We supply crews who branch insulated low-voltage mains to feed new customers. We need an insulation piercing tap connector that joins the branch (tap) cable to the main without stripping either.

1. Cables are stranded or solid copper or aluminium with about 2 mm of insulation. Any main must work with any tap:
   - main 4/0 to #2 AWG: core 13.4 to 6.5 mm, at most 17.5 mm over insulation
   - tap 2/0 to #6 AWG: core 10.6 to 4.1 mm, at most 14.7 mm over insulation
2. The main usually runs through uncut, but sometimes ends at the connector. The tap may arrive from either direction. Every cut end must be sealed.
3. It works at 600 V, 60 Hz, and carries the full rating of a 2/0 tap at 90 °C: 300 A in copper, 235 A in aluminium. It must survive 6 kA for one second.
4. One gloved fitter mounts it at height on a live main, with the tap unloaded. It arrives as one unit, ready to fit, and must hold the main before the tap goes in. Tools must touch no live metal.
5. Crews carry a 1/2 in socket and 5/8 in and 17 mm spanners, but no torque spanner. Hand force is at most 100 N at 200 mm.
6. Correct tightening must not depend on judgement, and must be visible from the ground.
7. It hangs outdoors in rain and sun, without line tension or submersion. No finger may reach live metal once it is fitted.
8. The same tools must remove it. It is then scrapped.
9. As delivered it fits within 120 x 95 x 65 mm and weighs at most 220 g.
10. We need 200,000 a year. This is a mid-priced consumable, so cost matters, but a failed joint costs more. The maker moulds plastics and rubber, stamps metal and buys standard bolts. Mould slides are accepted only where a piece cannot do without them, and assembly allows no glue or solder.

The designer's answer:

**What the cables and the fitter demand**

1. **Closing distance.** Teeth must sink about 0.5 mm into the core from both sides. The smallest main then needs a tooth gap of 5.5 mm and the smallest tap 3.1 mm. Open, the channels must pass 17.5 and 14.7 mm.

2. **Torque.** 100 N at 200 mm is 20 N m. I set the working torque at 18 N m, which takes 90 N. On an M8 thread that clamps with 18 / (0.2 x 0.008) = 11 kN. Whether this force pierces and holds every pairing must be tested.

**Two cables, one bolt**

3. **Cables side by side, bolt between them.** Stacking the cables would add at least the tap's 14.7 mm to the open height of 108 mm, and pass the 120 mm limit. Each cable's centre is 14.5 mm from the bolt: 8.75 mm for half a 4/0 cable and 5.75 mm for half the bolt's insulating sleeve. Equal levers give each cable 5.5 kN.

4. **One M8 bolt.** A second M8 bolt with nut and washer adds about 45 g and takes the 190 g connector past 220 g. Two smaller bolts could save that mass, but leave two nuts to run down evenly at height. One M8 x 80 of class 8.8 carries 11,000 / 36.6 = 300 MPa. With the jaws open it reaches 8.5 mm past the washer, enough to start the nut.

5. **An upper jaw that rocks.** With parallel jaws, a 4/0 main stops the closing after 7.6 mm and leaves the tap teeth 11 mm apart, so they never touch a #6 core. The upper body's crown is therefore an arch of 34.5 mm radius under a flat washer, and the bolt passes through an oblong slot. A large main with a small tap needs about 16 degrees, and the reverse about 11. The slot allows 17 and 14.5.

**Getting through the insulation**

6. **Four blades, two in each jaw.** Each is 2 mm CuCr1Zr, tinned to suit copper and aluminium, with three teeth for each cable. Middle teeth close from 20 to 4.4 mm on the main and from 18.6 to 3 mm on the tap, in 15.6 mm of travel.

7. **Copper section.** A blade's narrowest section is about 11.5 x 2 mm, beside the main teeth. Four give 92 mm2, so 300 A is 3.3 A/mm2, against 4.5 in the 67 mm2 tap cable.

8. **Blade strength.** Each tooth group takes 2.75 kN. If the blade were supported only at the bolt's axis, its 20.5 mm deep waist would see 2,750 x 14.5 / 140 = 285 MPa, and the narrow section about 275. Yield is 450 MPa.

9. **Stops that protect a small tap.** Two posts end the level travel at 15.6 mm. When a large main rocks the jaw, a bar in the upper body lands on a raised wall of the lower one instead. By estimate the middle tap teeth stay at least 1.7 mm apart, so they cannot cut a #6 core through.

**Dead metal, dry contacts**

10. **Glass-filled polyamide bodies.** They insulate and carry the clamp force in one piece each. The bolt carries no current. The lower body is moulded round it, with a sleeve wall of at least 1.5 mm. The bolt's head (96 mm2) and the eleven turns nearest to it (170 mm2) bear 11 kN at 41 MPa.

11. **One EPDM seal over each pair of blades.** A thin skin covers the teeth, which pierce it only under a cable. Glands close the blade slots. Two drains in the lower body release water that gets past.

12. **Sliding end caps.** Four T-slots let a greased cap close either channel at either end. Two caps are supplied, and the one on the main channel slides off for a running main. The cup is oval because the cable's height in it changes as the jaws close.

**Tightened once, and seen to be**

13. **A head that breaks.** A head of glass-filled PPS moulded over the nut carries a 12.7 mm drive hexagon above a 15.8 mm removal hexagon. The bolt rises through both, so the neck between them is hollow: 10.4 mm outside and about 8.45 inside, a torsion modulus of 125 mm3. It reaches 144 MPa at 18 N m, about three quarters of the 190 MPa that this PPS bears in tension, and there I expect it to break. The missing top shows that the joint is set, and the lower hexagon remains for removal. PPS costs more than polyamide and makes the removal hexagon more brittle, but it takes up hardly any water. PA6-GF30 falls from about 180 MPa dry to 110 moist. A neck set to 18 N m dry would break at 11 N m moist, and a weakly clamped joint would look finished. One set to 18 N m moist would hold to about 18 x 180 / 110 = 29 N m dry, which takes nearly 150 N.

14. **A spacer that lets go.** The open upper jaw stands on two acetal pins on the tap side and on the seal's beads, which rest on the end of the bolt's sleeve. The beads give way first, so the main is gripped first. Even with a #2 main held, about 15 mm stays clear for the tap. The pins shear at about 250 N together, near 1 N m on the nut, and the tap side closes.

**How each piece is made**

- Bodies: injection moulded, pulled along the bolt. The T-slots run the same way, so neither needs a slide.
- Blades: blanked from strip. One outline serves all four places.
- Seals: rubber moulded. One shape serves both jaws.
- Shear head: moulded over the nut. It is the one piece with slides, which form the neck groove.
- Spacer, caps and cap seals: two-plate moulds. The spacer's clips are staggered from its tabs.
- Washer: blanked, hardened and zinc plated.
- Nut: cold formed, because it is taller than a standard one.
- Bolt: bought, ISO 4017 M8 x 80, galvanised.

**Order of assembly**

1. Mould the lower body round the bolt, and the shear head over the nut.
2. Press two blades into each body.
3. Grease the teeth and push a seal over each pair.
4. Clip the spacer onto the lower body's front wall.
5. Lower the upper body over the sleeve onto the spacer.
6. Add the washer and start the nut, leaving 4 mm free.
7. Grease the caps, press in their seals and slide them into their slots.

**Check against the brief**

1. Cable range: laid out for, but not yet shown. The main's entry is 18 mm for a 17.5 mm cable, which is little slack. The 3 mm closed tap gap only just covers the 3.1 mm needed, so a tolerance sum must show whether the stops need lowering. Piercing of every pairing is to be tested.
2. Running or ended main, tap from either side, sealed ends: the layout meets it; sealing is to be tested.
3. Rating: blade current density is below the cable's. Contact heating, 600 V insulation and the 6 kA fault are to be tested.
4. Fitting: one unit, main held first, bolt insulated from the blades: met by layout. With a small main held, about 15 mm is clear for a 14.7 mm tap, which is tight for an estimate: the tilted opening must be worked out with tolerances, and the pins raised if it falls short. The pins' release force is to be tested.
5. Tools: all fit. Hand force is 90 N at the nominal torque, and 100 N if a neck holds to 20 N m. Moisture hardly shifts the PPS neck. The spread that remains is to be tested, above all that cold necks break by 20 N m.
6. Visible proof: a 12.7 mm hexagon, 7.6 mm high, goes missing from the top, but what stays is as pale. If trials from the ground can't tell, the top needs a larger, coloured marker. Set torque: by estimate 125 mm3 x 144 MPa = 18 N m, moist or dry. The true torque is to be tested, because a neck that breaks early leaves a weakly clamped joint that looks finished. If the first samples miss 18 N m, new neck slides in the mould correct the diameter. After that, samples of each lot are broken cold and hot before it is released.
7. Weather and finger safety: to be tested. The flat washer beds into the arched crown, and the plastic relaxes, so some clamp force is lost. Contact is only about 12 mm long, so 11 kN presses in a strip 8 mm wide even at the full 110 MPa of moist plastic. The washer needs a saddle that fits the arch. With no spring washer, a heat-cycle test must show that enough remains.
8. Removal: the lower hexagon takes the 5/8 in spanner; its strength on an aged joint is to be tested, after long exposure to sun, which attacks PPS. Nothing springs the jaws apart, so they are opened by hand.
9. Size and mass: met, 108 x 83 x 57 mm and 190 g.
10. Tooling: slides for one piece and no glue or solder, as asked. The special nut is outside the maker's processes; the buyer must be asked whether it may be bought in. Volume: cavities and cycle times for 200,000 a year have yet to be worked out. Cost: not costed, which must be done before release.

design.py (build123d, millimetres) builds the pieces and their assembly, and ends with product, the parts list, where each made piece names the folder of its shop programs. Its other words: bodies: what moves as one, the first standing still; joins: how the copies of a body hold; joints: a tree, each at 0 in the pose drawn; after: joints that move first; holds_by: the pair that keeps a setting, or hand, or load; flexible: thin and springy; stops: copies that meet at the end of a range; followers: pushed along until they touch; order: each copy with the way it comes from, and how far; show: about six seconds of the product at work; stands: false if it is held, hung or bolted down; mounted: what a wall, door or bench holds; comes_out: pulls right out; pushed: stays until it is moved on; bends: pressed aside as the other moves; yearly: how many are made in a year; spec: the ratings, loads, sizes and flows of such a product; turn: leaves its place by turning; tools: tool points with their payload; fills: oil, gas, sand, potting or vacuum in a vessel, not drawn.

FILE: design.py
"""Single-bolt insulation piercing tap connector, 600 V, 300 A, with its jaws open."""
from functools import cache
from math import radians, sqrt, tan

from build123d import *


DRAFT, EDGE_R, CREASE_R = 0.5, 0.6, 1
LEAN = tan(radians(DRAFT))

# Jaws, blades and seals: cables along x, tap at -y, main at +y; z runs from the rocking axis to the jaw's back.
AXIS_Z = 45.5  # the rocking axis lies midway between the open jaws, and the crowns are arched about it
CABLE_Y, GROOVE_R, GROOVE_Z = 14.5, 9, 7.3  # grooves for cables to 4/0 AWG, 17.5 over the insulation
CROWN_R, CROWN_X, CROWN_Y, KNEE_X, KNEE_Z = 34.5, 10.5, 20.5, 13, 28
NOTCH_X, NOTCH_Y, NOTCH_Z, NOTCH_LEAN_X, NOTCH_LEAN_Y = 7.2, 14, 27.3, 0.4, 2.2
TRAY_Z, SEAT_X, SEAT_Y, SEAT_Z, SEAT_TAPER = 16.5, 12.7, 21.3, 20.5, 5  # floor, and the seal's seat in it
WELL_X, WELL_Y, ROOF_R = 6, 20, 30.5  # cored room between the blades

# Upper body
UPPER_X, UPPER_Y, SHOULDER_X, SHOULDER_Z = 20, 28.5, 15.3, 20.8
EAR_X, EAR_Z, LIP_Z, SKIRT_Z, SKIRT_END, FLARE_Y = 22.3, 17.7, 7.5, -9.5, 3.5, 25.4
SLOT_W, SLOT_FRONT, SLOT_REAR = 9, 12.5, 13.7  # longer at the rear, for a large main with a small tap
SLIT_X, SLIT_Y, SLIT_W, SLIT_L = 3.5, 15.3, 1.5, 3.4
RAIL_X, RAIL_Z, RAIL_GROOVE = 24.6, 18.8, 2.6
GUIDE_W, GUIDE_T, GUIDE_LIP = 25.2, 1.3, 1.4  # a cap's square T-slot, and its undercut a side
HOOD_X, HOOD_Y = 17.8, 26.9  # room for the lower body
LEG_W, LEG_Z, LEG_R = 6, -17, 2.5  # guide legs
ARCH_X, ARCH_H, LIP_CHAMFER = 14, 2, 0.8  # lead-in of the main side's lip
HEEL_Y, HEEL_Z = 22.8, -4.5  # a square heel at each end of the skirt stands on the spacer
STOP_L, STOP_T, STOP_Y, STOP_Z, STOP_SLOPE, STOP_RIB = 22.6, 2.4, 21.5, 10.8, 13, 1.6  # lands on the lower body's parapet

# Lower body
LOWER_X, LOWER_Y, RIM_Z, BELT_Z, RIM_WALL = 17.3, 24.5, 10.5, 19, 2.2
BOSS_AF = 17  # for a 17 mm spanner
SLEEVE_D, SLEEVE_Z, WEB_W = 11.5, -14, 6  # insulates the bolt from the blades
LUG_L, LUG_W, LUG_H, LUG_FLARE, LUG_GAP = 2.2, 2.6, 3, 15, 6.4  # forks in which the legs slide and rock
# Stops on both sides of the tap keep its middle teeth 1.7 to 3 apart, however far a larger main rocks the jaw
POST_X, POST_T, POST_W, PARAPET_L, PARAPET_H = 15, 4.3, 10.4, 24, 3.5
DRAIN_Y, DRAIN_L, DRAIN_W = 10.5, 7, 3  # one in the floor of each half of the well

# Blade: hard, aged copper alloy (yield 450 MPa); 11 kN bends the waists of a jaw's two blades with 285 MPa at most
BLADE_X, BLADE_T, BLADE_Y, BLADE_R = 9, 2, 19.8, 0.5
WAIST_Y, WAIST_Z, HUMP_Y, HUMP_Z, BACK_Z = 4, 10, 11, 28.5, 24.5
BARB, BARB_Z = 0.4, 27
TEETH, TOOTH_PITCH, TOOTH_H, TOOTH_LAND, BITE_R = 3, 3.4, 4, 0.5, 12
SLOT_MOUTH, BLADE_GRIP = 2.14, 0.03  # the slot grips the blade's ends and wedges its hump, and the barbs bite into it
# place and depth of the teeth's arcs: tap 2/0 to 6 AWG, main 4/0 to 2 AWG
BITES = [(-CABLE_Y, 9.3), (CABLE_Y, 10)]

# Seal: a greased skin covers the teeth, which pierce it only under a cable; a gland seals each blade's slot
SEAL_HALF, SEAL_COVER, SEAL_GRIP, LINK_Y = 2.7, 1.5, 0.2, 12
GLAND_T, GLAND_H, GLAND_DEPTH, GLAND_GRIP = 1, 2.2, 2.5, 0.1
CRADLE_R, CRADLE_FLARE = 9, 1.2
ENTRY_Z, ENTRY_RAMP = 9, 2.5  # the main's cradle is open to the side, 18 clear
CRADLES = [(-CABLE_Y, 8.7, 6), (CABLE_Y, ENTRY_Z, 7)]  # place, depth and height of the horns
BEAD_X, BEAD_L = 4.9, 16  # two beads rest on the sleeve's end and hold the main side open, then wipe down it

# Bolt M8 x 80, class 8.8, threaded to the head and moulded into the lower body:
# the head (96 mm2) and the eleven turns in the web (170 mm2) bear 11 kN with 41 MPa
THREAD_D, PITCH, BOLT_L, HEX_AF, HEAD_H, HEX_CHAMFER = 8, 1.25, 80, 13, 5.3, 0.8
HEAD_Z, RECESS_D = 11, 11

# Nut M8, high enough for its flats to take the shear torque from the plastic round it
NUT_H, NUT_PROUD = 10.5, 0.3

# Washer
WASHER_D, WASHER_HOLE, WASHER_T = 22.5, 8.4, 2.5

# Shear head: hexagons for a 1/2 in socket and a 5/8 in spanner; the neck between them is sized to break at 18 N m
BRIM_D, BRIM_H, BRIM_R, COLLAR_D, COLLAR_H = 23, 1.2, 0.4, 21, 8
REMOVAL_AF, DRIVE_AF, SHEAR_H, SHEAR_BORE = 15.8, 12.7, 21, 8.4
NECK_D, NECK_Z, NECK_H = 10.4, 12.6, 0.8

# End cap
CAP_W, CAP_H, CAP_L, CAP_Z = 22, 34.5, 21.5, 3
FLANGE_T, FLANGE_TOP, FLANGE_FOOT, FLANGE_R = 2.2, 19.3, -2, 3
PANEL_RIM, PANEL_DEPTH, STAR_R, STAR_ROOT = 1.2, 0.3, 4.5, 1.2
ARROW_L, ARROW_W, ARROW_HEAD, ARROW_OUT, ARROW_IN = 6, 1.5, 3.5, 13, 3
CAP_WALL, CAP_PLAY, REBATE_W, REBATE_L = 1.5, 0.1, 0.6, 3  # the cup is packed with grease

# Cap seal: two lips keep the grease in and close round the cable at any height; its rim presses on the upper body
RING_T, RING_GRIP, RING_PROUD, LIPS_T, LIPS_L, LIPS_GAP = 1.2, 0.2, 0.3, 0.8, 25, 0.5

# Spacer
TAB_X, TAB_W, TAB_L, TAB_R, TAB_EDGE, SPACER_T = 8, 7, 7, 2.2, 0.4, 1.3
DIMPLE_D, DIMPLE_Z, DIMPLE_DEPTH = 2.5, -1.5, 0.15
STRAP_H, PROP_X = 3, 12.2  # a strap joins the tabs to a prop on each side of the parapet
PIN_L, PIN_W, PIN_T = 2.3, 2.1, 1.4  # two pins, which shear off at about 250 N together, or 1 N m on the nut
CLIP_W, CLIP_L, CLIP_T, CLIP_GRIP, CLIP_LEAN = 1.8, 5.6, 1, 0.2, 0.5

# Movement: the gaps between the middle teeth close from 20 to 4.4 (main) and from 18.6 to 3 (tap); rocking evens out unequal cables
NUT_GAP, TRAVEL, CAP_LIFT = 4, 15.6, 38
MAIN_DOWN, TAP_DOWN, ROCK_TRAVEL = -14.5, 17, 10.5
WASHER_Z = AXIS_Z + CROWN_R
NUT_Z = WASHER_Z + WASHER_T + NUT_GAP

STANDS, HANGS = (Align.CENTER, Align.MIN), (Align.CENTER, Align.MAX)


def both_sides(half):
    """An outline that is symmetric about its second axis."""
    return [*half, *[(-u, v) for u, v in reversed(half)]]


def hexagon(across_flats, corner_r=0):
    with BuildSketch() as outline:
        RegularPolygon(across_flats / 2, 6, major_radius=False)
        if corner_r:
            fillet(outline.vertices(), corner_r)
    return outline.sketch


def skirt_y(z):
    return UPPER_Y - (z - SKIRT_Z) * LEAN


def tooth_tips(place, depth):
    """The tips of one group of teeth, on an arc that cradles the cable."""
    offsets = [(k - (TEETH - 1) / 2) * TOOTH_PITCH for k in range(TEETH)]
    return [(place + u, depth - BITE_R + sqrt(BITE_R**2 - u**2)) for u in offsets]


def blade_outline(plain=False):
    """A blade's corners and their radii: a group of wedge teeth for each cable, a deep waist between them, and a humped back with two barbs.
    The plain outline has neither gullets nor barbs."""
    groups, half = [], BLADE_Y - CABLE_Y
    for place, depth in BITES:
        tips = tooth_tips(place, depth)
        root = tips[0][1] + TOOTH_H
        corners = [(place - half, root, BLADE_R)]
        for (y, z), following in zip(tips, [*tips[1:], None]):
            corners += [(y - TOOTH_LAND / 2, z, 0), (y + TOOTH_LAND / 2, z, 0)]
            if following and not plain:
                corners.append((y + TOOTH_PITCH / 2, (z + following[1]) / 2 + TOOTH_H, BLADE_R))
        groups.append([*corners, (place + half, root, BLADE_R)])
    barb = [] if plain else [(HUMP_Y, BARB_Z - BARB / 2), (HUMP_Y + BARB, BARB_Z), (HUMP_Y, BARB_Z + 2 * BARB)]
    back = both_sides([(BLADE_Y, BACK_Z), (HUMP_Y, BACK_Z), *barb, (HUMP_Y, HUMP_Z), (WAIST_Y, ROOF_R)])
    waist = [(y, WAIST_Z, BLADE_R) for y in (-WAIST_Y, WAIST_Y)]
    return [*groups[0], *waist, *groups[1], *[(y, z, 0 if (abs(y), z) in barb else BLADE_R) for y, z in back]]


@cache
def blade_sketch(plain=False):
    with BuildSketch() as flat:
        Polygon(*[(y, z) for y, z, _ in blade_outline(plain)], align=None)
        for y, z, radius in blade_outline(plain):
            if radius:
                fillet(flat.vertices().sort_by_distance((y, z, 0))[0], radius)
    return flat.sketch


def jaw_back(side, end):
    """The solid back of a jaw: an arched crown with four notches, and the given slopes down its sides and ends."""
    crown_z = sqrt(CROWN_R**2 - CROWN_Y**2)
    with BuildPart() as notches:
        for z, lean_x, lean_y in ((NOTCH_Z, 0, 0), (CROWN_R, NOTCH_LEAN_X, NOTCH_LEAN_Y)):
            with BuildSketch(Plane.XY.offset(z)), Locations((NOTCH_X - lean_x, NOTCH_Y - lean_y)):
                Rectangle(CROWN_X, CROWN_Y, align=Align.MIN)
        loft(ruled=True)
        fillet(notches.edges() - notches.edges().group_by(Axis.Z)[-1], EDGE_R)
        mirror(about=Plane.YZ)
        mirror(about=Plane.XZ)
    with BuildPart() as back:
        with BuildSketch(Plane.YZ) as across:
            with BuildLine():
                ThreePointArc((-CROWN_Y, crown_z), (0, CROWN_R), (CROWN_Y, crown_z))
                Polyline(both_sides([(CROWN_Y, crown_z), *side]))
            make_face()
            fillet(across.vertices().sort_by(Axis.Y)[2:], CREASE_R)
        extrude(amount=UPPER_Y, both=True)
        with BuildSketch(Plane.XZ) as along:
            Polygon(*both_sides([*end[::-1], (KNEE_X, KNEE_Z), (CROWN_X, CROWN_R + 0.5)]), align=None)
            fillet(along.vertices().sort_by(Axis.Y)[2:-2], CREASE_R)
        extrude(amount=2 * UPPER_Y, both=True, mode=Mode.INTERSECT)
        fillet(back.edges().filter_by(Axis.X, reverse=True).filter_by(Axis.Y, reverse=True), EDGE_R)
        add(notches.part, mode=Mode.SUBTRACT)
        fillet(back.edges(Select.NEW), EDGE_R / 2)
    return back.part


def seal_base(gland_t, gland_h):
    """A seal's base with a gland round each blade, or the seat for it."""
    with BuildPart() as base:
        with BuildSketch(Plane.XY.offset(TRAY_Z)):
            RectangleRounded(2 * SEAT_X, 2 * SEAT_Y, CREASE_R)
        extrude(amount=SEAT_Z - TRAY_Z, taper=SEAT_TAPER)
        with BuildSketch(Plane.XY.offset(SEAT_Z)), GridLocations(2 * BLADE_X, 0, 2, 1):
            RectangleRounded(BLADE_T + 2 * gland_t, 2 * (BLADE_Y + gland_t), gland_t)
        extrude(amount=gland_h, taper=DRAFT)
    return base.part


@cache
def jaw_hollow():
    """What both jaws have inside: the seal's seat, the well, two blade slots and the cable grooves."""
    with BuildPart() as well:
        with BuildSketch(Plane.XY.offset(SEAT_Z)):
            RectangleRounded(2 * WELL_X, 2 * WELL_Y, CREASE_R)
        extrude(amount=CROWN_R - SEAT_Z, taper=DRAFT)
        Cylinder(ROOF_R, 2 * SEAT_X, rotation=(0, 90, 0), mode=Mode.INTERSECT)
    with BuildPart() as slots:
        with BuildSketch(Plane.XY.offset(SEAT_Z)), GridLocations(2 * BLADE_X, 0, 2, 1):
            Rectangle(SLOT_MOUTH, 2 * SEAT_Y)
        extrude(amount=CROWN_R - SEAT_Z, taper=DRAFT)
        with BuildSketch(Plane.YZ):
            add(blade_sketch(plain=True))
            offset(amount=-BLADE_GRIP)
        extrude(amount=SEAT_X, both=True, mode=Mode.INTERSECT)
    with BuildPart() as hollow:
        add([seal_base(GLAND_T, GLAND_DEPTH), well.part, slots.part])
        with BuildSketch(Plane.YZ):
            with Locations((-CABLE_Y, GROOVE_Z), (CABLE_Y, GROOVE_Z)):
                Circle(GROOVE_R)
            # the tap's groove spares the front wall
            with Locations(Location((RIM_WALL - LOWER_Y, RIM_Z), -DRAFT)):
                Rectangle(RIM_WALL, 4 * GROOVE_R, align=(Align.MAX, Align.CENTER), mode=Mode.SUBTRACT)
        extrude(amount=2 * UPPER_Y, both=True)
    return hollow.part


def upper_hollow():
    """The room under the upper body."""
    with BuildPart() as hollow:
        with BuildSketch(Plane.XY.offset(LEG_Z)):
            RectangleRounded(2 * HOOD_X, 2 * HOOD_Y, CREASE_R)
        extrude(amount=TRAY_Z - LEG_Z, taper=DRAFT)
        fillet(hollow.edges().group_by(Axis.Z)[-1], EDGE_R)
        add(jaw_hollow())
        # lead-ins for the main cable: a flare in each end wall, a chamfer and an arch in the lip
        with BuildSketch(Plane.YZ):
            Polygon((CABLE_Y, LIP_Z), (FLARE_Y, LIP_Z), (CABLE_Y, LIP_Z + FLARE_Y - CABLE_Y), align=None)
            with Locations((CABLE_Y, LIP_Z)):
                Rectangle(2 * UPPER_Y, GROOVE_R / 2, align=STANDS, mode=Mode.INTERSECT)
            lip_y = skirt_y(LIP_Z) - LIP_CHAMFER
            Polygon((lip_y, LIP_Z), (lip_y + 2 * LIP_CHAMFER, LIP_Z), (lip_y + 2 * LIP_CHAMFER, LIP_Z + 2 * LIP_CHAMFER), align=None)
        extrude(amount=2 * UPPER_Y, both=True)
        with BuildSketch(Plane.XZ.offset(-FLARE_Y)):
            with BuildLine():
                ThreePointArc((-ARCH_X, LIP_Z), (0, LIP_Z + ARCH_H), (ARCH_X, LIP_Z))
                Line((-ARCH_X, LIP_Z), (ARCH_X, LIP_Z))
            make_face()
        extrude(amount=-UPPER_Y)
    return hollow.part


def lower_hollow():
    """The trough of the lower body."""
    with BuildPart() as hollow:
        with BuildSketch(Plane.XY.offset(RIM_Z)):
            RectangleRounded(2 * (LOWER_X - RIM_WALL), 2 * (LOWER_Y - RIM_WALL), CREASE_R)
        extrude(amount=TRAY_Z - RIM_Z, taper=DRAFT)
        add(jaw_hollow())
    return hollow.part


def seal_slits():
    """The room for two blades in a seal, open only at its back."""
    with BuildPart() as slits:
        with BuildSketch(Plane.YZ.offset(-BLADE_X), Plane.YZ.offset(BLADE_X)):
            add(blade_sketch(plain=True))
            offset(amount=-SEAL_GRIP)
        extrude(amount=BLADE_T / 2 - SEAL_GRIP, both=True)
    return slits.part


def chamfered_hexagon(height):
    """A bolt's head or a nut's blank."""
    flat, corner = HEX_AF / 2, HEX_AF / sqrt(3)
    with BuildPart() as blank:
        extrude(hexagon(HEX_AF), amount=height)
        with BuildSketch(Plane.XZ):
            Polygon((0, 0), (flat, 0), (corner, HEX_CHAMFER), (corner, height - HEX_CHAMFER), (flat, height), (0, height), align=None)
        revolve(axis=Axis.Z, mode=Mode.INTERSECT)
    return blank.part


def tap_stop():
    """A bar under the upper body's floor, wider between the seal's ridges and tied to the skirt by three ribs.
    Its face slopes, as it lands only when the jaw is rocked."""
    with BuildPart() as stop:
        with BuildSketch(Plane.XY.offset(TRAY_Z)), Locations((0, -STOP_Y)):
            Rectangle(STOP_L, STOP_T, align=HANGS)
            with GridLocations((STOP_L - STOP_RIB) / 2, 0, 3, 1):
                Rectangle(STOP_RIB, HOOD_Y - STOP_Y, align=HANGS)
        extrude(amount=TRAY_Z - LIP_Z, dir=(0, 0, -1), taper=DRAFT)
        with BuildSketch(Plane.XY.offset(SEAT_Z)), Locations((0, -WELL_Y)):
            Rectangle(2 * (WELL_X - CREASE_R), STOP_T, align=HANGS)
        extrude(amount=SEAT_Z - LIP_Z, dir=(0, 0, -1), taper=DRAFT)
        split(bisect_by=Plane((0, -STOP_Y, STOP_Z), z_dir=(0, tan(radians(STOP_SLOPE)), 1)))
    return stop.part


def make_upper_body():
    side = [(skirt_y(EAR_Z), EAR_Z), (skirt_y(LIP_Z), LIP_Z)]
    end = [(SHOULDER_X, SHOULDER_Z), (EAR_X - (EAR_Z - LIP_Z) * LEAN, EAR_Z), (EAR_X, LIP_Z)]
    ear_y, rail_y = CABLE_Y + GUIDE_W / 2, CABLE_Y - GUIDE_W / 2
    lip_x = UPPER_X + GUIDE_T
    recess = [(ear_y, UPPER_X), (ear_y, lip_x), (ear_y - GUIDE_LIP, lip_x), (ear_y - GUIDE_LIP, RAIL_X)]
    rail = [(rail_y, HOOD_X), (rail_y, lip_x), (rail_y + GUIDE_LIP, lip_x), (rail_y + GUIDE_LIP, RAIL_X), (RAIL_GROOVE / 2, RAIL_X), (RAIL_GROOVE / 2, EAR_X)]
    with BuildPart() as body:
        add(jaw_back(side, end))
        # four T-slots for the caps, each between an ear and the grooved rail in the middle of an end
        with BuildSketch(Plane.XY.offset(LIP_Z)), PolarLocations(0, 2, start_angle=90):
            Polygon(*both_sides(recess), align=None)
        extrude(amount=SHOULDER_Z - LIP_Z, taper=-DRAFT, mode=Mode.SUBTRACT)
        with BuildSketch(Plane.XY.offset(LIP_Z)), PolarLocations(0, 2, start_angle=90):
            Polygon(*both_sides(rail), align=None)
        extrude(amount=RAIL_Z - LIP_Z, taper=DRAFT)
        # skirt over the tap side
        for z in (LIP_Z, SKIRT_Z):
            with BuildSketch(Plane.XY.offset(z)), Locations((0, -skirt_y(z))):
                Rectangle(2 * (UPPER_X - (LIP_Z - z) * LEAN), SKIRT_END, align=STANDS)
        loft(ruled=True)
        # two blocks, of which the hollow leaves a heel and a leg at each end
        with BuildSketch(Plane.XY.offset(LIP_Z)), Locations((0, -HEEL_Y)):
            Rectangle(2 * UPPER_X, HOOD_Y - HEEL_Y, align=HANGS)
        extrude(amount=LIP_Z - HEEL_Z, dir=(0, 0, -1), taper=DRAFT)
        with BuildSketch(Plane.XY.offset(LIP_Z)):
            Rectangle(2 * UPPER_X, LEG_W)
        extrude(amount=LIP_Z - LEG_Z, dir=(0, 0, -1), taper=DRAFT)
        fillet(body.edges().filter_by(Axis.X).group_by(Axis.Z)[0], LEG_R)
        add(upper_hollow(), mode=Mode.SUBTRACT)
        add(tap_stop())
        # the bolt's slot, long enough for the jaw to rock, and two slits in front of it
        with BuildSketch(Plane.XY.offset(SEAT_Z)):
            with Locations((0, (SLOT_REAR - SLOT_FRONT) / 2)):
                SlotOverall(SLOT_FRONT + SLOT_REAR, SLOT_W, rotation=90)
            with Locations((-SLIT_X, -SLIT_Y), (SLIT_X, -SLIT_Y)):
                Rectangle(SLIT_W, SLIT_L)
        extrude(amount=CROWN_R - SEAT_Z, taper=-DRAFT, mode=Mode.SUBTRACT)
    return body.part


def make_lower_body():
    lean, root_z, head_z = (BELT_Z - RIM_Z) * LEAN, ROOF_R + 1, AXIS_Z - HEAD_Z
    with BuildPart() as body:
        add(jaw_back([(LOWER_Y - lean, BELT_Z), (LOWER_Y, RIM_Z)], [(LOWER_X - lean, BELT_Z), (LOWER_X, RIM_Z)]))
        with BuildSketch(Plane.XY.offset(root_z)):
            add(hexagon(BOSS_AF, CREASE_R))
        extrude(amount=AXIS_Z - root_z, taper=DRAFT)
        fillet(body.edges().group_by(Axis.Z)[-1], EDGE_R)
        with BuildSketch(Plane.XY.offset(RIM_Z)), GridLocations(2 * LOWER_X, LUG_GAP + LUG_W, 2, 2):
            Rectangle(2 * LUG_L, LUG_W)
        extrude(amount=LUG_H, taper=LUG_FLARE)
        add(lower_hollow(), mode=Mode.SUBTRACT)
        # the bolt's sleeve with its web, the stop posts and the parapet
        with BuildSketch(Plane.XZ):
            Polygon((0, SLEEVE_Z), *[(SLEEVE_D / 2 + (z - RIM_Z) * LEAN, z) for z in (SLEEVE_Z, root_z)], (0, root_z), align=None)
        revolve(axis=Axis.Z)
        with BuildSketch(Plane.XY.offset(root_z)):
            Rectangle(2 * WELL_X + GLAND_T, WEB_W)
        extrude(amount=root_z - SEAT_Z, dir=(0, 0, -1), taper=2 * DRAFT)
        with BuildSketch(Plane.XY.offset(TRAY_Z)), GridLocations(2 * POST_X, 0, 2, 1):
            RectangleRounded(POST_T, POST_W, CREASE_R)
        extrude(amount=2 * TRAY_Z - TRAVEL, dir=(0, 0, -1), taper=DRAFT)
        with BuildSketch(Plane.XY.offset(RIM_Z)), Locations((0, -LOWER_Y)):
            Rectangle(PARAPET_L, RIM_WALL, align=STANDS)
        extrude(amount=PARAPET_H, dir=(0, 0, -1), taper=DRAFT)
        # drains
        with BuildSketch(Plane.XY.offset(SEAT_Z)), GridLocations(0, 2 * DRAIN_Y, 1, 2):
            SlotOverall(DRAIN_L, DRAIN_W)
        extrude(amount=CROWN_R - SEAT_Z, taper=-DRAFT, mode=Mode.SUBTRACT)
        # room of the bolt, and of the pin that its head stands on in the mould
        with Locations((0, 0, head_z)):
            add(make_bolt(), mode=Mode.SUBTRACT)
        with BuildSketch(Plane.XY.offset(head_z + HEAD_H)):
            Circle(RECESS_D / 2)
        extrude(amount=HEAD_Z - HEAD_H, taper=-DRAFT, mode=Mode.SUBTRACT)
    return body.part


def make_blade():
    with BuildPart() as blade:
        extrude(blade_sketch(), amount=BLADE_T)
    return blade.part


def make_seal():
    with BuildPart() as seal:
        add(seal_base(GLAND_T + GLAND_GRIP, GLAND_H))
        # a ridge over each blade, with horns beside each group of teeth; a ramp takes the main's outer horn away
        with BuildSketch(Plane.YZ.offset(-BLADE_X), Plane.YZ.offset(BLADE_X)):
            with Locations((0, TRAY_Z)):
                Rectangle(2 * SEAT_Y, TRAY_Z - WAIST_Z + SEAL_COVER, align=HANGS)
            for place, _, horn_z in CRADLES:
                with Locations((place, TRAY_Z)):
                    Rectangle(2 * (SEAT_Y - CABLE_Y), TRAY_Z - horn_z, align=HANGS)
            Polygon((CABLE_Y, 0), (SEAT_Y, 0), (SEAT_Y, ENTRY_Z + ENTRY_RAMP), (SEAT_Y - ENTRY_RAMP, ENTRY_Z), (CABLE_Y, ENTRY_Z), align=None, mode=Mode.SUBTRACT)
        extrude(amount=SEAL_HALF, both=True)
        # cradles that centre the cables, flared so that a cable's end rides over them
        rim = both_sides([(SEAL_HALF - CRADLE_FLARE, CRADLE_R), (SEAL_HALF, CRADLE_R + CRADLE_FLARE), (SEAL_HALF, 0)])
        for place, depth, _ in CRADLES:
            axis = Axis((0, place, depth - CRADLE_R), (1, 0, 0))
            with BuildSketch(Plane(axis.position)), GridLocations(2 * BLADE_X, 0, 2, 1):
                Polygon(*rim, align=None)
            revolve(axis=axis, mode=Mode.SUBTRACT)
        with BuildSketch(Plane.XY.offset(TRAY_Z)):
            Rectangle(2 * BLADE_X, BEAD_L)
            Rectangle(2 * BEAD_X, BEAD_L, mode=Mode.SUBTRACT)
        extrude(amount=-TRAY_Z - SLEEVE_Z)
        # window for the bolt's sleeve
        with BuildSketch(Plane.XY.offset(TRAY_Z)), Locations((0, LINK_Y)):
            Rectangle(2 * (BLADE_X - SEAL_HALF), 2 * SEAT_Y, align=HANGS)
        extrude(amount=SEAT_Z - TRAY_Z, mode=Mode.SUBTRACT)
        add(seal_slits(), mode=Mode.SUBTRACT)
    return seal.part


def make_spacer():
    """The origin is the middle of the outer edge of the lower body's front rim."""
    top, clip_y = RIM_Z + HEEL_Z, RIM_WALL - CLIP_GRIP
    with BuildPart() as spacer:
        with BuildSketch(Plane.XZ.offset(-CLIP_GRIP)) as tabs:
            with Locations((-TAB_X, SPACER_T), (TAB_X, SPACER_T)):
                Rectangle(TAB_W, TAB_L + SPACER_T, align=HANGS)
            fillet(tabs.vertices().group_by(Axis.Y)[0], TAB_R)
        extrude(amount=SPACER_T)
        fillet(spacer.edges().group_by(Axis.Y)[0], TAB_EDGE)
        with BuildSketch(Plane.XZ.offset(SPACER_T - CLIP_GRIP)), Locations((-TAB_X, DIMPLE_Z), (TAB_X, DIMPLE_Z)):
            Circle(DIMPLE_D / 2)
        extrude(amount=-DIMPLE_DEPTH, mode=Mode.SUBTRACT)
        # strap, and two props that stand on the rim, each with a pin that overhangs the lower body's end
        with BuildSketch(Plane.XZ.offset(-CLIP_GRIP)):
            Rectangle(2 * LOWER_X, STRAP_H, align=STANDS)
        extrude(amount=SPACER_T)
        with BuildSketch(Plane.XZ.offset(-CLIP_GRIP)):
            Rectangle(2 * LOWER_X, top, align=STANDS)
            with Locations((0, top)):
                Rectangle(2 * (LOWER_X + PIN_L), PIN_T, align=HANGS)
            Rectangle(2 * PROP_X, top, align=STANDS, mode=Mode.SUBTRACT)
        extrude(amount=-PIN_W)
        # a clip inside the wall under each prop
        with BuildSketch(Plane.YZ.offset(PROP_X), Plane.YZ.offset(-PROP_X - CLIP_W)):
            clip = [(clip_y + CLIP_LEAN, 0), (clip_y, CLIP_T - CLIP_L), (clip_y + CLIP_LEAN, -CLIP_L)]
            Polygon((clip_y, SPACER_T), (clip_y, 0), *clip, *[(y + CLIP_T, z) for y, z in clip[::-1]], (clip_y + CLIP_LEAN + CLIP_T, SPACER_T), align=None)
        extrude(amount=CLIP_W)
    return spacer.part


def oval(inset):
    """The cap's outline at its mouth, so far inside its outer face."""
    with BuildSketch() as outline:
        SlotOverall(CAP_H - 2 * inset, CAP_W - 2 * inset, rotation=90)
    return outline.sketch


def make_end_cap():
    """The cable runs along z, from the flange's back."""
    stop_y, flange_w = RAIL_Z - CAP_Z, GUIDE_W - 2 * CAP_PLAY
    arrow = [(0, 0), *both_sides([(-ARROW_HEAD / 2, -ARROW_HEAD), (-ARROW_W / 2, -ARROW_HEAD), (-ARROW_W / 2, -ARROW_L)])]
    with BuildPart() as cap:
        extrude(oval(0), amount=CAP_L, taper=DRAFT)
        fillet(cap.edges().group_by(Axis.Z)[-1], EDGE_R)
        # flange for the T-slot, with a thicker head that stops on the rail
        with BuildSketch(), Locations((0, FLANGE_FOOT)):
            Rectangle(flange_w, stop_y - FLANGE_FOOT, align=STANDS)
        extrude(amount=GUIDE_T - CAP_PLAY)
        with BuildSketch() as head:
            with Locations((0, stop_y)):
                Rectangle(flange_w, FLANGE_TOP - stop_y, align=STANDS)
            fillet(head.vertices().group_by(Axis.Y)[-1], FLANGE_R)
        extrude(amount=FLANGE_T)
        extrude(oval(CAP_WALL), amount=CAP_L - CAP_WALL, taper=DRAFT, mode=Mode.SUBTRACT)
        extrude(oval(CAP_WALL - REBATE_W), amount=REBATE_L, taper=DRAFT, mode=Mode.SUBTRACT)
        # sunk panel in the closed end, in which a star and four arrows stand
        with BuildSketch(Plane.XY.offset(CAP_L)):
            add(oval(PANEL_RIM))
            Polygon(*[Vector(r, 0).rotate(Axis.Z, 45 * k) for k, r in enumerate([STAR_ROOT, STAR_R] * 4)], align=None, mode=Mode.SUBTRACT)
            with PolarLocations(ARROW_OUT, 2, start_angle=90):
                Polygon(*arrow, align=None, rotation=-90, mode=Mode.SUBTRACT)
            with PolarLocations(ARROW_IN, 2):
                Polygon(*arrow, align=None, rotation=90, mode=Mode.SUBTRACT)
        extrude(amount=-PANEL_DEPTH, mode=Mode.SUBTRACT)
    return cap.part


def make_cap_seal():
    """It has the end cap's origin."""
    inset = CAP_WALL - REBATE_W - RING_GRIP
    with BuildPart() as seal:
        with BuildSketch(Plane.XY.offset(-RING_PROUD)):
            add(oval(inset))
        extrude(amount=RING_PROUD + REBATE_L, taper=DRAFT)
        with BuildSketch(Plane.XY.offset(-RING_PROUD)):
            add(oval(inset + RING_GRIP + RING_T))
        extrude(amount=RING_PROUD + REBATE_L - LIPS_T, taper=DRAFT, mode=Mode.SUBTRACT)
        with BuildSketch():
            SlotOverall(LIPS_L, LIPS_GAP, rotation=90)
        extrude(amount=REBATE_L, mode=Mode.SUBTRACT)
    return seal.part


def make_shear_head():
    drive_z, pocket_z = NECK_Z + NECK_H, NUT_H - NUT_PROUD
    with BuildPart() as head:
        with BuildSketch(Plane.XZ) as collar:
            Polygon((0, 0), (BRIM_D / 2, 0), (BRIM_D / 2, BRIM_H), (COLLAR_D / 2, BRIM_H), (COLLAR_D / 2 - COLLAR_H * LEAN, COLLAR_H), (0, COLLAR_H), align=None)
            fillet(collar.vertices().filter_by(lambda v: v.X > 0 and v.Y > 0), BRIM_R)
        revolve(axis=Axis.Z)
        with BuildSketch(Plane.XY.offset(COLLAR_H)):
            add(hexagon(REMOVAL_AF, EDGE_R))
        extrude(amount=NECK_Z - COLLAR_H, taper=DRAFT)
        # the neck with its round groove; samples of each lot are broken to prove the torque
        with BuildSketch(Plane.XZ), Locations(((NECK_D + NECK_H) / 2, NECK_Z + NECK_H / 2)):
            Rectangle((NECK_D + NECK_H) / 2, NECK_H, align=(Align.MAX, Align.CENTER))
            Circle(NECK_H / 2, mode=Mode.SUBTRACT)
        revolve(axis=Axis.Z)
        with BuildSketch(Plane.XY.offset(drive_z)):
            add(hexagon(DRIVE_AF, EDGE_R))
        extrude(amount=SHEAR_H - drive_z)
        # room of the nut, whose chamfers the plastic closes round, and the bore that the bolt rises through
        with Locations((0, 0, -NUT_PROUD)):
            add(chamfered_hexagon(NUT_H), mode=Mode.SUBTRACT)
        with BuildSketch(Plane.XY.offset(pocket_z)):
            Circle(SHEAR_BORE / 2)
        extrude(amount=SHEAR_H, taper=-DRAFT, mode=Mode.SUBTRACT)
    return head.part


def make_washer():
    with BuildPart() as washer:
        with BuildSketch():
            Circle(WASHER_D / 2)
            Circle(WASHER_HOLE / 2, mode=Mode.SUBTRACT)
        extrude(amount=WASHER_T)
    return washer.part


def make_bolt():
    with BuildPart() as bolt:
        add(chamfered_hexagon(HEAD_H))
        Cylinder(THREAD_D / 2, BOLT_L, align=(Align.CENTER, Align.CENTER, Align.MAX))
        chamfer(bolt.edges().sort_by(Axis.Z)[0], PITCH / 2)
    return bolt.part


def make_nut():
    with BuildPart() as nut:
        add(chamfered_hexagon(NUT_H))
        Hole(THREAD_D / 2)
    return nut.part


if __name__ == "__main__":
    blade, seal, cap, cap_seal = make_blade(), make_seal(), make_end_cap(), make_cap_seal()
    upper, lower = Pos(0, 0, AXIS_Z), Location((0, 0, AXIS_Z), (0, 180, 0))
    slots = [Plane.YZ.offset(x - BLADE_T / 2).location for x in (-BLADE_X, BLADE_X)]
    guide = Pos(UPPER_X, CABLE_Y, AXIS_Z + CAP_Z) * Plane.YZ.location
    assembly = Compound(children=[
        lower * make_lower_body(),  # Lower body-1
        upper * make_upper_body(),  # Upper body-1
        *[jaw * slot * blade for jaw in (lower, upper) for slot in slots],  # Blade
        *[jaw * seal for jaw in (lower, upper)],  # Seal
        Pos(0, -LOWER_Y, AXIS_Z - RIM_Z) * make_spacer(),  # Spacer-1
        Location((0, 0, HEAD_Z), (0, 180, 0)) * make_bolt(),  # Bolt-1
        Pos(0, 0, WASHER_Z) * make_washer(),  # Washer-1
        Pos(0, 0, NUT_Z) * make_nut(),  # Nut-1
        Pos(0, 0, NUT_Z + NUT_PROUD) * make_shear_head(),  # Shear head-1
        *[Rot(0, 0, turn) * guide * cap for turn in (180, 0)],  # End cap
        *[Rot(0, 0, turn) * guide * cap_seal for turn in (180, 0)],  # Cap seal
    ])

UP, DOWN = [0, 0, 1], [0, 0, -1]
FULL_TURN, ROCK_TURN = ((NUT_GAP + travel) / PITCH * 360 for travel in (TRAVEL, ROCK_TRAVEL))
OFF_TURN = (HEAD_Z + BOLT_L - NUT_Z) / PITCH * 360
product = {
    "name": "Insulation piercing tap connector",
    "yearly": 200000,
    "pieces": {
        "Lower body": {"folder": "lower_body", "material": "PA6-GF30 V0", "finish": "#2b2725 plastic"},
        "Upper body": {"folder": "upper_body", "material": "PA6-GF30 V0", "finish": "#2b2725 plastic"},
        "Shear head": {"folder": "shear_head", "material": "PPS-GF40", "finish": "#e2d3a8 plastic"},
        "Blade": {"folder": "blade", "material": "copper CuCr1Zr", "finish": "tin"},
        "Seal": {"folder": "seal", "material": "rubber EPDM", "finish": "black rubber"},
        "Spacer": {"folder": "spacer", "material": "acetal (POM)", "finish": "#d8382f plastic", "flexible": True},
        "End cap": {"folder": "end_cap", "material": "PA6", "finish": "#231f1e plastic"},
        "Cap seal": {"folder": "cap_seal", "material": "TPE", "finish": "black rubber"},  # a vulcanisate for 125 C
        "Washer": {"folder": "washer", "material": "steel C45", "finish": "zinc steel"},
        "Nut": {"folder": "nut", "material": "cold-heading steel C10C", "finish": "zinc steel",
                "threads": [{"male": False, "d": THREAD_D, "pitch": PITCH, "from": [0, 0, 0], "to": [0, 0, NUT_H]}]},
        "Bolt": {"bought": f"ISO4017 M{THREAD_D}x{BOLT_L}"},  # galvanised on an undersize thread (6az), which takes a plain nut
    },
    "bodies": {
        "lower jaw": ["Lower body-1", "Blade-1", "Blade-2", "Seal-1", "Spacer-1", "Bolt-1"],
        "upper jaw": ["Upper body-1", "Blade-3", "Blade-4", "Seal-2"],
        "washer": ["Washer-1"],
        "nut": ["Nut-1", "Shear head-1"],
        "tap cap": ["End cap-1", "Cap seal-1"],
        "main cap": ["End cap-2", "Cap seal-2"],
    },
    "joins": [
        ["Blade-1", "Lower body-1", "press"], ["Blade-2", "Lower body-1", "press"],
        ["Blade-3", "Upper body-1", "press"], ["Blade-4", "Upper body-1", "press"],
        # the seals are stretched over the blades
        ["Seal-1", "Blade-1", "press"], ["Seal-1", "Blade-2", "press"],
        ["Seal-2", "Blade-3", "press"], ["Seal-2", "Blade-4", "press"],
        ["Lower body-1", "Bolt-1", "overmould"], ["Shear head-1", "Nut-1", "overmould"],
        ["Cap seal-1", "End cap-1", "press"], ["Cap seal-2", "End cap-2", "press"],
        ["Spacer-1", "Lower body-1", "clamp"],
    ],
    "joints": [
        {"name": "tighten", "type": "screw", "on": "lower jaw", "moves": "nut", "at": [0, 0, NUT_Z], "axis": DOWN, "pitch": PITCH,
         "range": [-OFF_TURN, FULL_TURN], "comes_out": True},
        {"name": "washer", "type": "slide", "on": "lower jaw", "moves": "washer", "at": [0, 0, WASHER_Z], "axis": DOWN, "range": [-NUT_GAP, TRAVEL]},
        {"name": "jaw", "type": "turn-slide", "on": "lower jaw", "moves": "upper jaw", "at": [0, 0, AXIS_Z], "axis": DOWN, "about": [1, 0, 0],
         "range": {"slide": [-NUT_GAP, TRAVEL], "turn": [MAIN_DOWN, TAP_DOWN]}, "after": {"tighten": ROCK_TURN}, "holds_by": ["Spacer-1", "Upper body-1"]},
        {"name": "tap cap", "type": "slide", "on": "upper jaw", "moves": "tap cap", "at": [-UPPER_X, -CABLE_Y, AXIS_Z + RAIL_Z], "axis": UP,
         "range": [0, CAP_LIFT], "comes_out": True, "holds_by": ["Cap seal-1", "Upper body-1"]},
        {"name": "main cap", "type": "slide", "on": "upper jaw", "moves": "main cap", "at": [UPPER_X, CABLE_Y, AXIS_Z + RAIL_Z], "axis": UP,
         "range": [0, CAP_LIFT], "comes_out": True, "holds_by": ["Cap seal-2", "Upper body-1"]},
    ],
    "followers": [
        {"joint": "washer", "between": ["Washer-1", "Nut-1"], "pushed": True},
        {"joint": "jaw.slide", "between": ["Upper body-1", "Washer-1"], "pushed": True},
    ],
    "stops": [
        {"joint": "jaw.slide", "at": TRAVEL, "between": ["Upper body-1", "Lower body-1"]},
        {"joint": "jaw.turn", "at": MAIN_DOWN, "between": ["Upper body-1", "Bolt-1"]},
        {"joint": "jaw.turn", "at": TAP_DOWN, "between": ["Upper body-1", "Bolt-1"]},
        {"joint": "tap cap", "at": 0, "between": ["End cap-1", "Upper body-1"]},
        {"joint": "main cap", "at": 0, "between": ["End cap-2", "Upper body-1"]},
    ],
    "bends": [
        ["Spacer-1", "Upper body-1"],
        ["Seal-1", "Seal-2"],  # the cradles' horns squeeze each other beside a small cable
    ],
    "order": [
        {"put": ["Bolt-1"]},
        {"put": ["Lower body-1"], "from": UP, "travel": 100},  # moulded round the bolt
        {"put": ["Blade-1", "Blade-2"], "from": UP, "travel": 80},
        {"put": ["Seal-1"], "from": UP, "travel": 75},
        {"put": ["Spacer-1"], "from": UP, "travel": 70},
        {"group": "upper jaw", "steps": [
            {"put": ["Upper body-1"]},
            {"put": ["Blade-3", "Blade-4"], "from": DOWN, "travel": 50},
            {"put": ["Seal-2"], "from": DOWN, "travel": 50},
        ]},
        {"put": ["@upper jaw"], "from": UP, "travel": 70},
        {"put": ["Washer-1"], "from": UP, "travel": 20},
        {"group": "shear nut", "steps": [
            {"put": ["Nut-1"]},
            {"put": ["Shear head-1"], "from": UP, "travel": 12},  # moulded round the nut
        ]},
        {"put": ["@shear nut"], "from": UP, "travel": 12},  # screwed on
        {"group": "tap cap", "steps": [{"put": ["End cap-1"]}, {"put": ["Cap seal-1"], "from": [1, 0, 0], "travel": 10}]},
        {"put": ["@tap cap"], "from": UP, "travel": 80},
        {"group": "main cap", "steps": [{"put": ["End cap-2"]}, {"put": ["Cap seal-2"], "from": [-1, 0, 0], "travel": 10}]},
        {"put": ["@main cap"], "from": UP, "travel": 80},
    ],
    "show": [
        {"move": {"main cap": CAP_LIFT}, "seconds": 0.7},
        {"move": {"main cap": 0}, "seconds": 0.7},
        {"move": {"tighten": ROCK_TURN}, "seconds": 2.5, "steady": True},
        {"move": {"jaw.turn": TAP_DOWN}, "seconds": 0.4},
        {"move": {"jaw.turn": MAIN_DOWN}, "seconds": 0.7},
        {"move": {"jaw.turn": 0}, "seconds": 0.4},
        {"move": {"tighten": ROCK_TURN + 3 * 360}, "seconds": 0.6, "steady": True},
    ],
    "fills": [
        *[{"in": cap, "of": "silicone grease", "litres": 0.009} for cap in ("End cap-1", "End cap-2")],
        *[{"in": seal, "of": "oxide-inhibiting contact grease", "litres": 0.00006} for seal in ("Seal-1", "Seal-2")],
    ],
    "stands": False,
    "mounted": ["Lower body-1"],  # a spanner holds it while it is fitted, and then it hangs on the main cable
    "spec": {
        # 300 A, and 6 kA for a second, hold for the largest copper cables
        "volts": 600, "amps": 300, "hz": 60, "ka": 6, "watts_lost": 5, "grams": 190, "size": [83, 57, 108],
        # each cable meets all four blades
        "mates": [["Shear head-1", "hexagon 1/2 in"], ["Lower body-1", "hexagon 17"], ["Blade-1", "main cable 4/0 to 2 AWG"], ["Blade-1", "tap cable 2/0 to 6 AWG"]],
        "swap": {"pull": [0, -1, 0], "grip": "Lower body-1", "release": "tighten", "live": True, "tools": True},
        # the hand works through a spanner, 90 N at 200 mm (rated is that torque, in N mm), and the cables take the clamp force
        "work": [{"drive": "tighten", "by": "hand", "out": "jaw.slide", "travel": TRAVEL, "newtons": 11000, "rated": 18000}],
        "loads": [{"joint": "tighten", "newton_metres": 18}],
    },
}
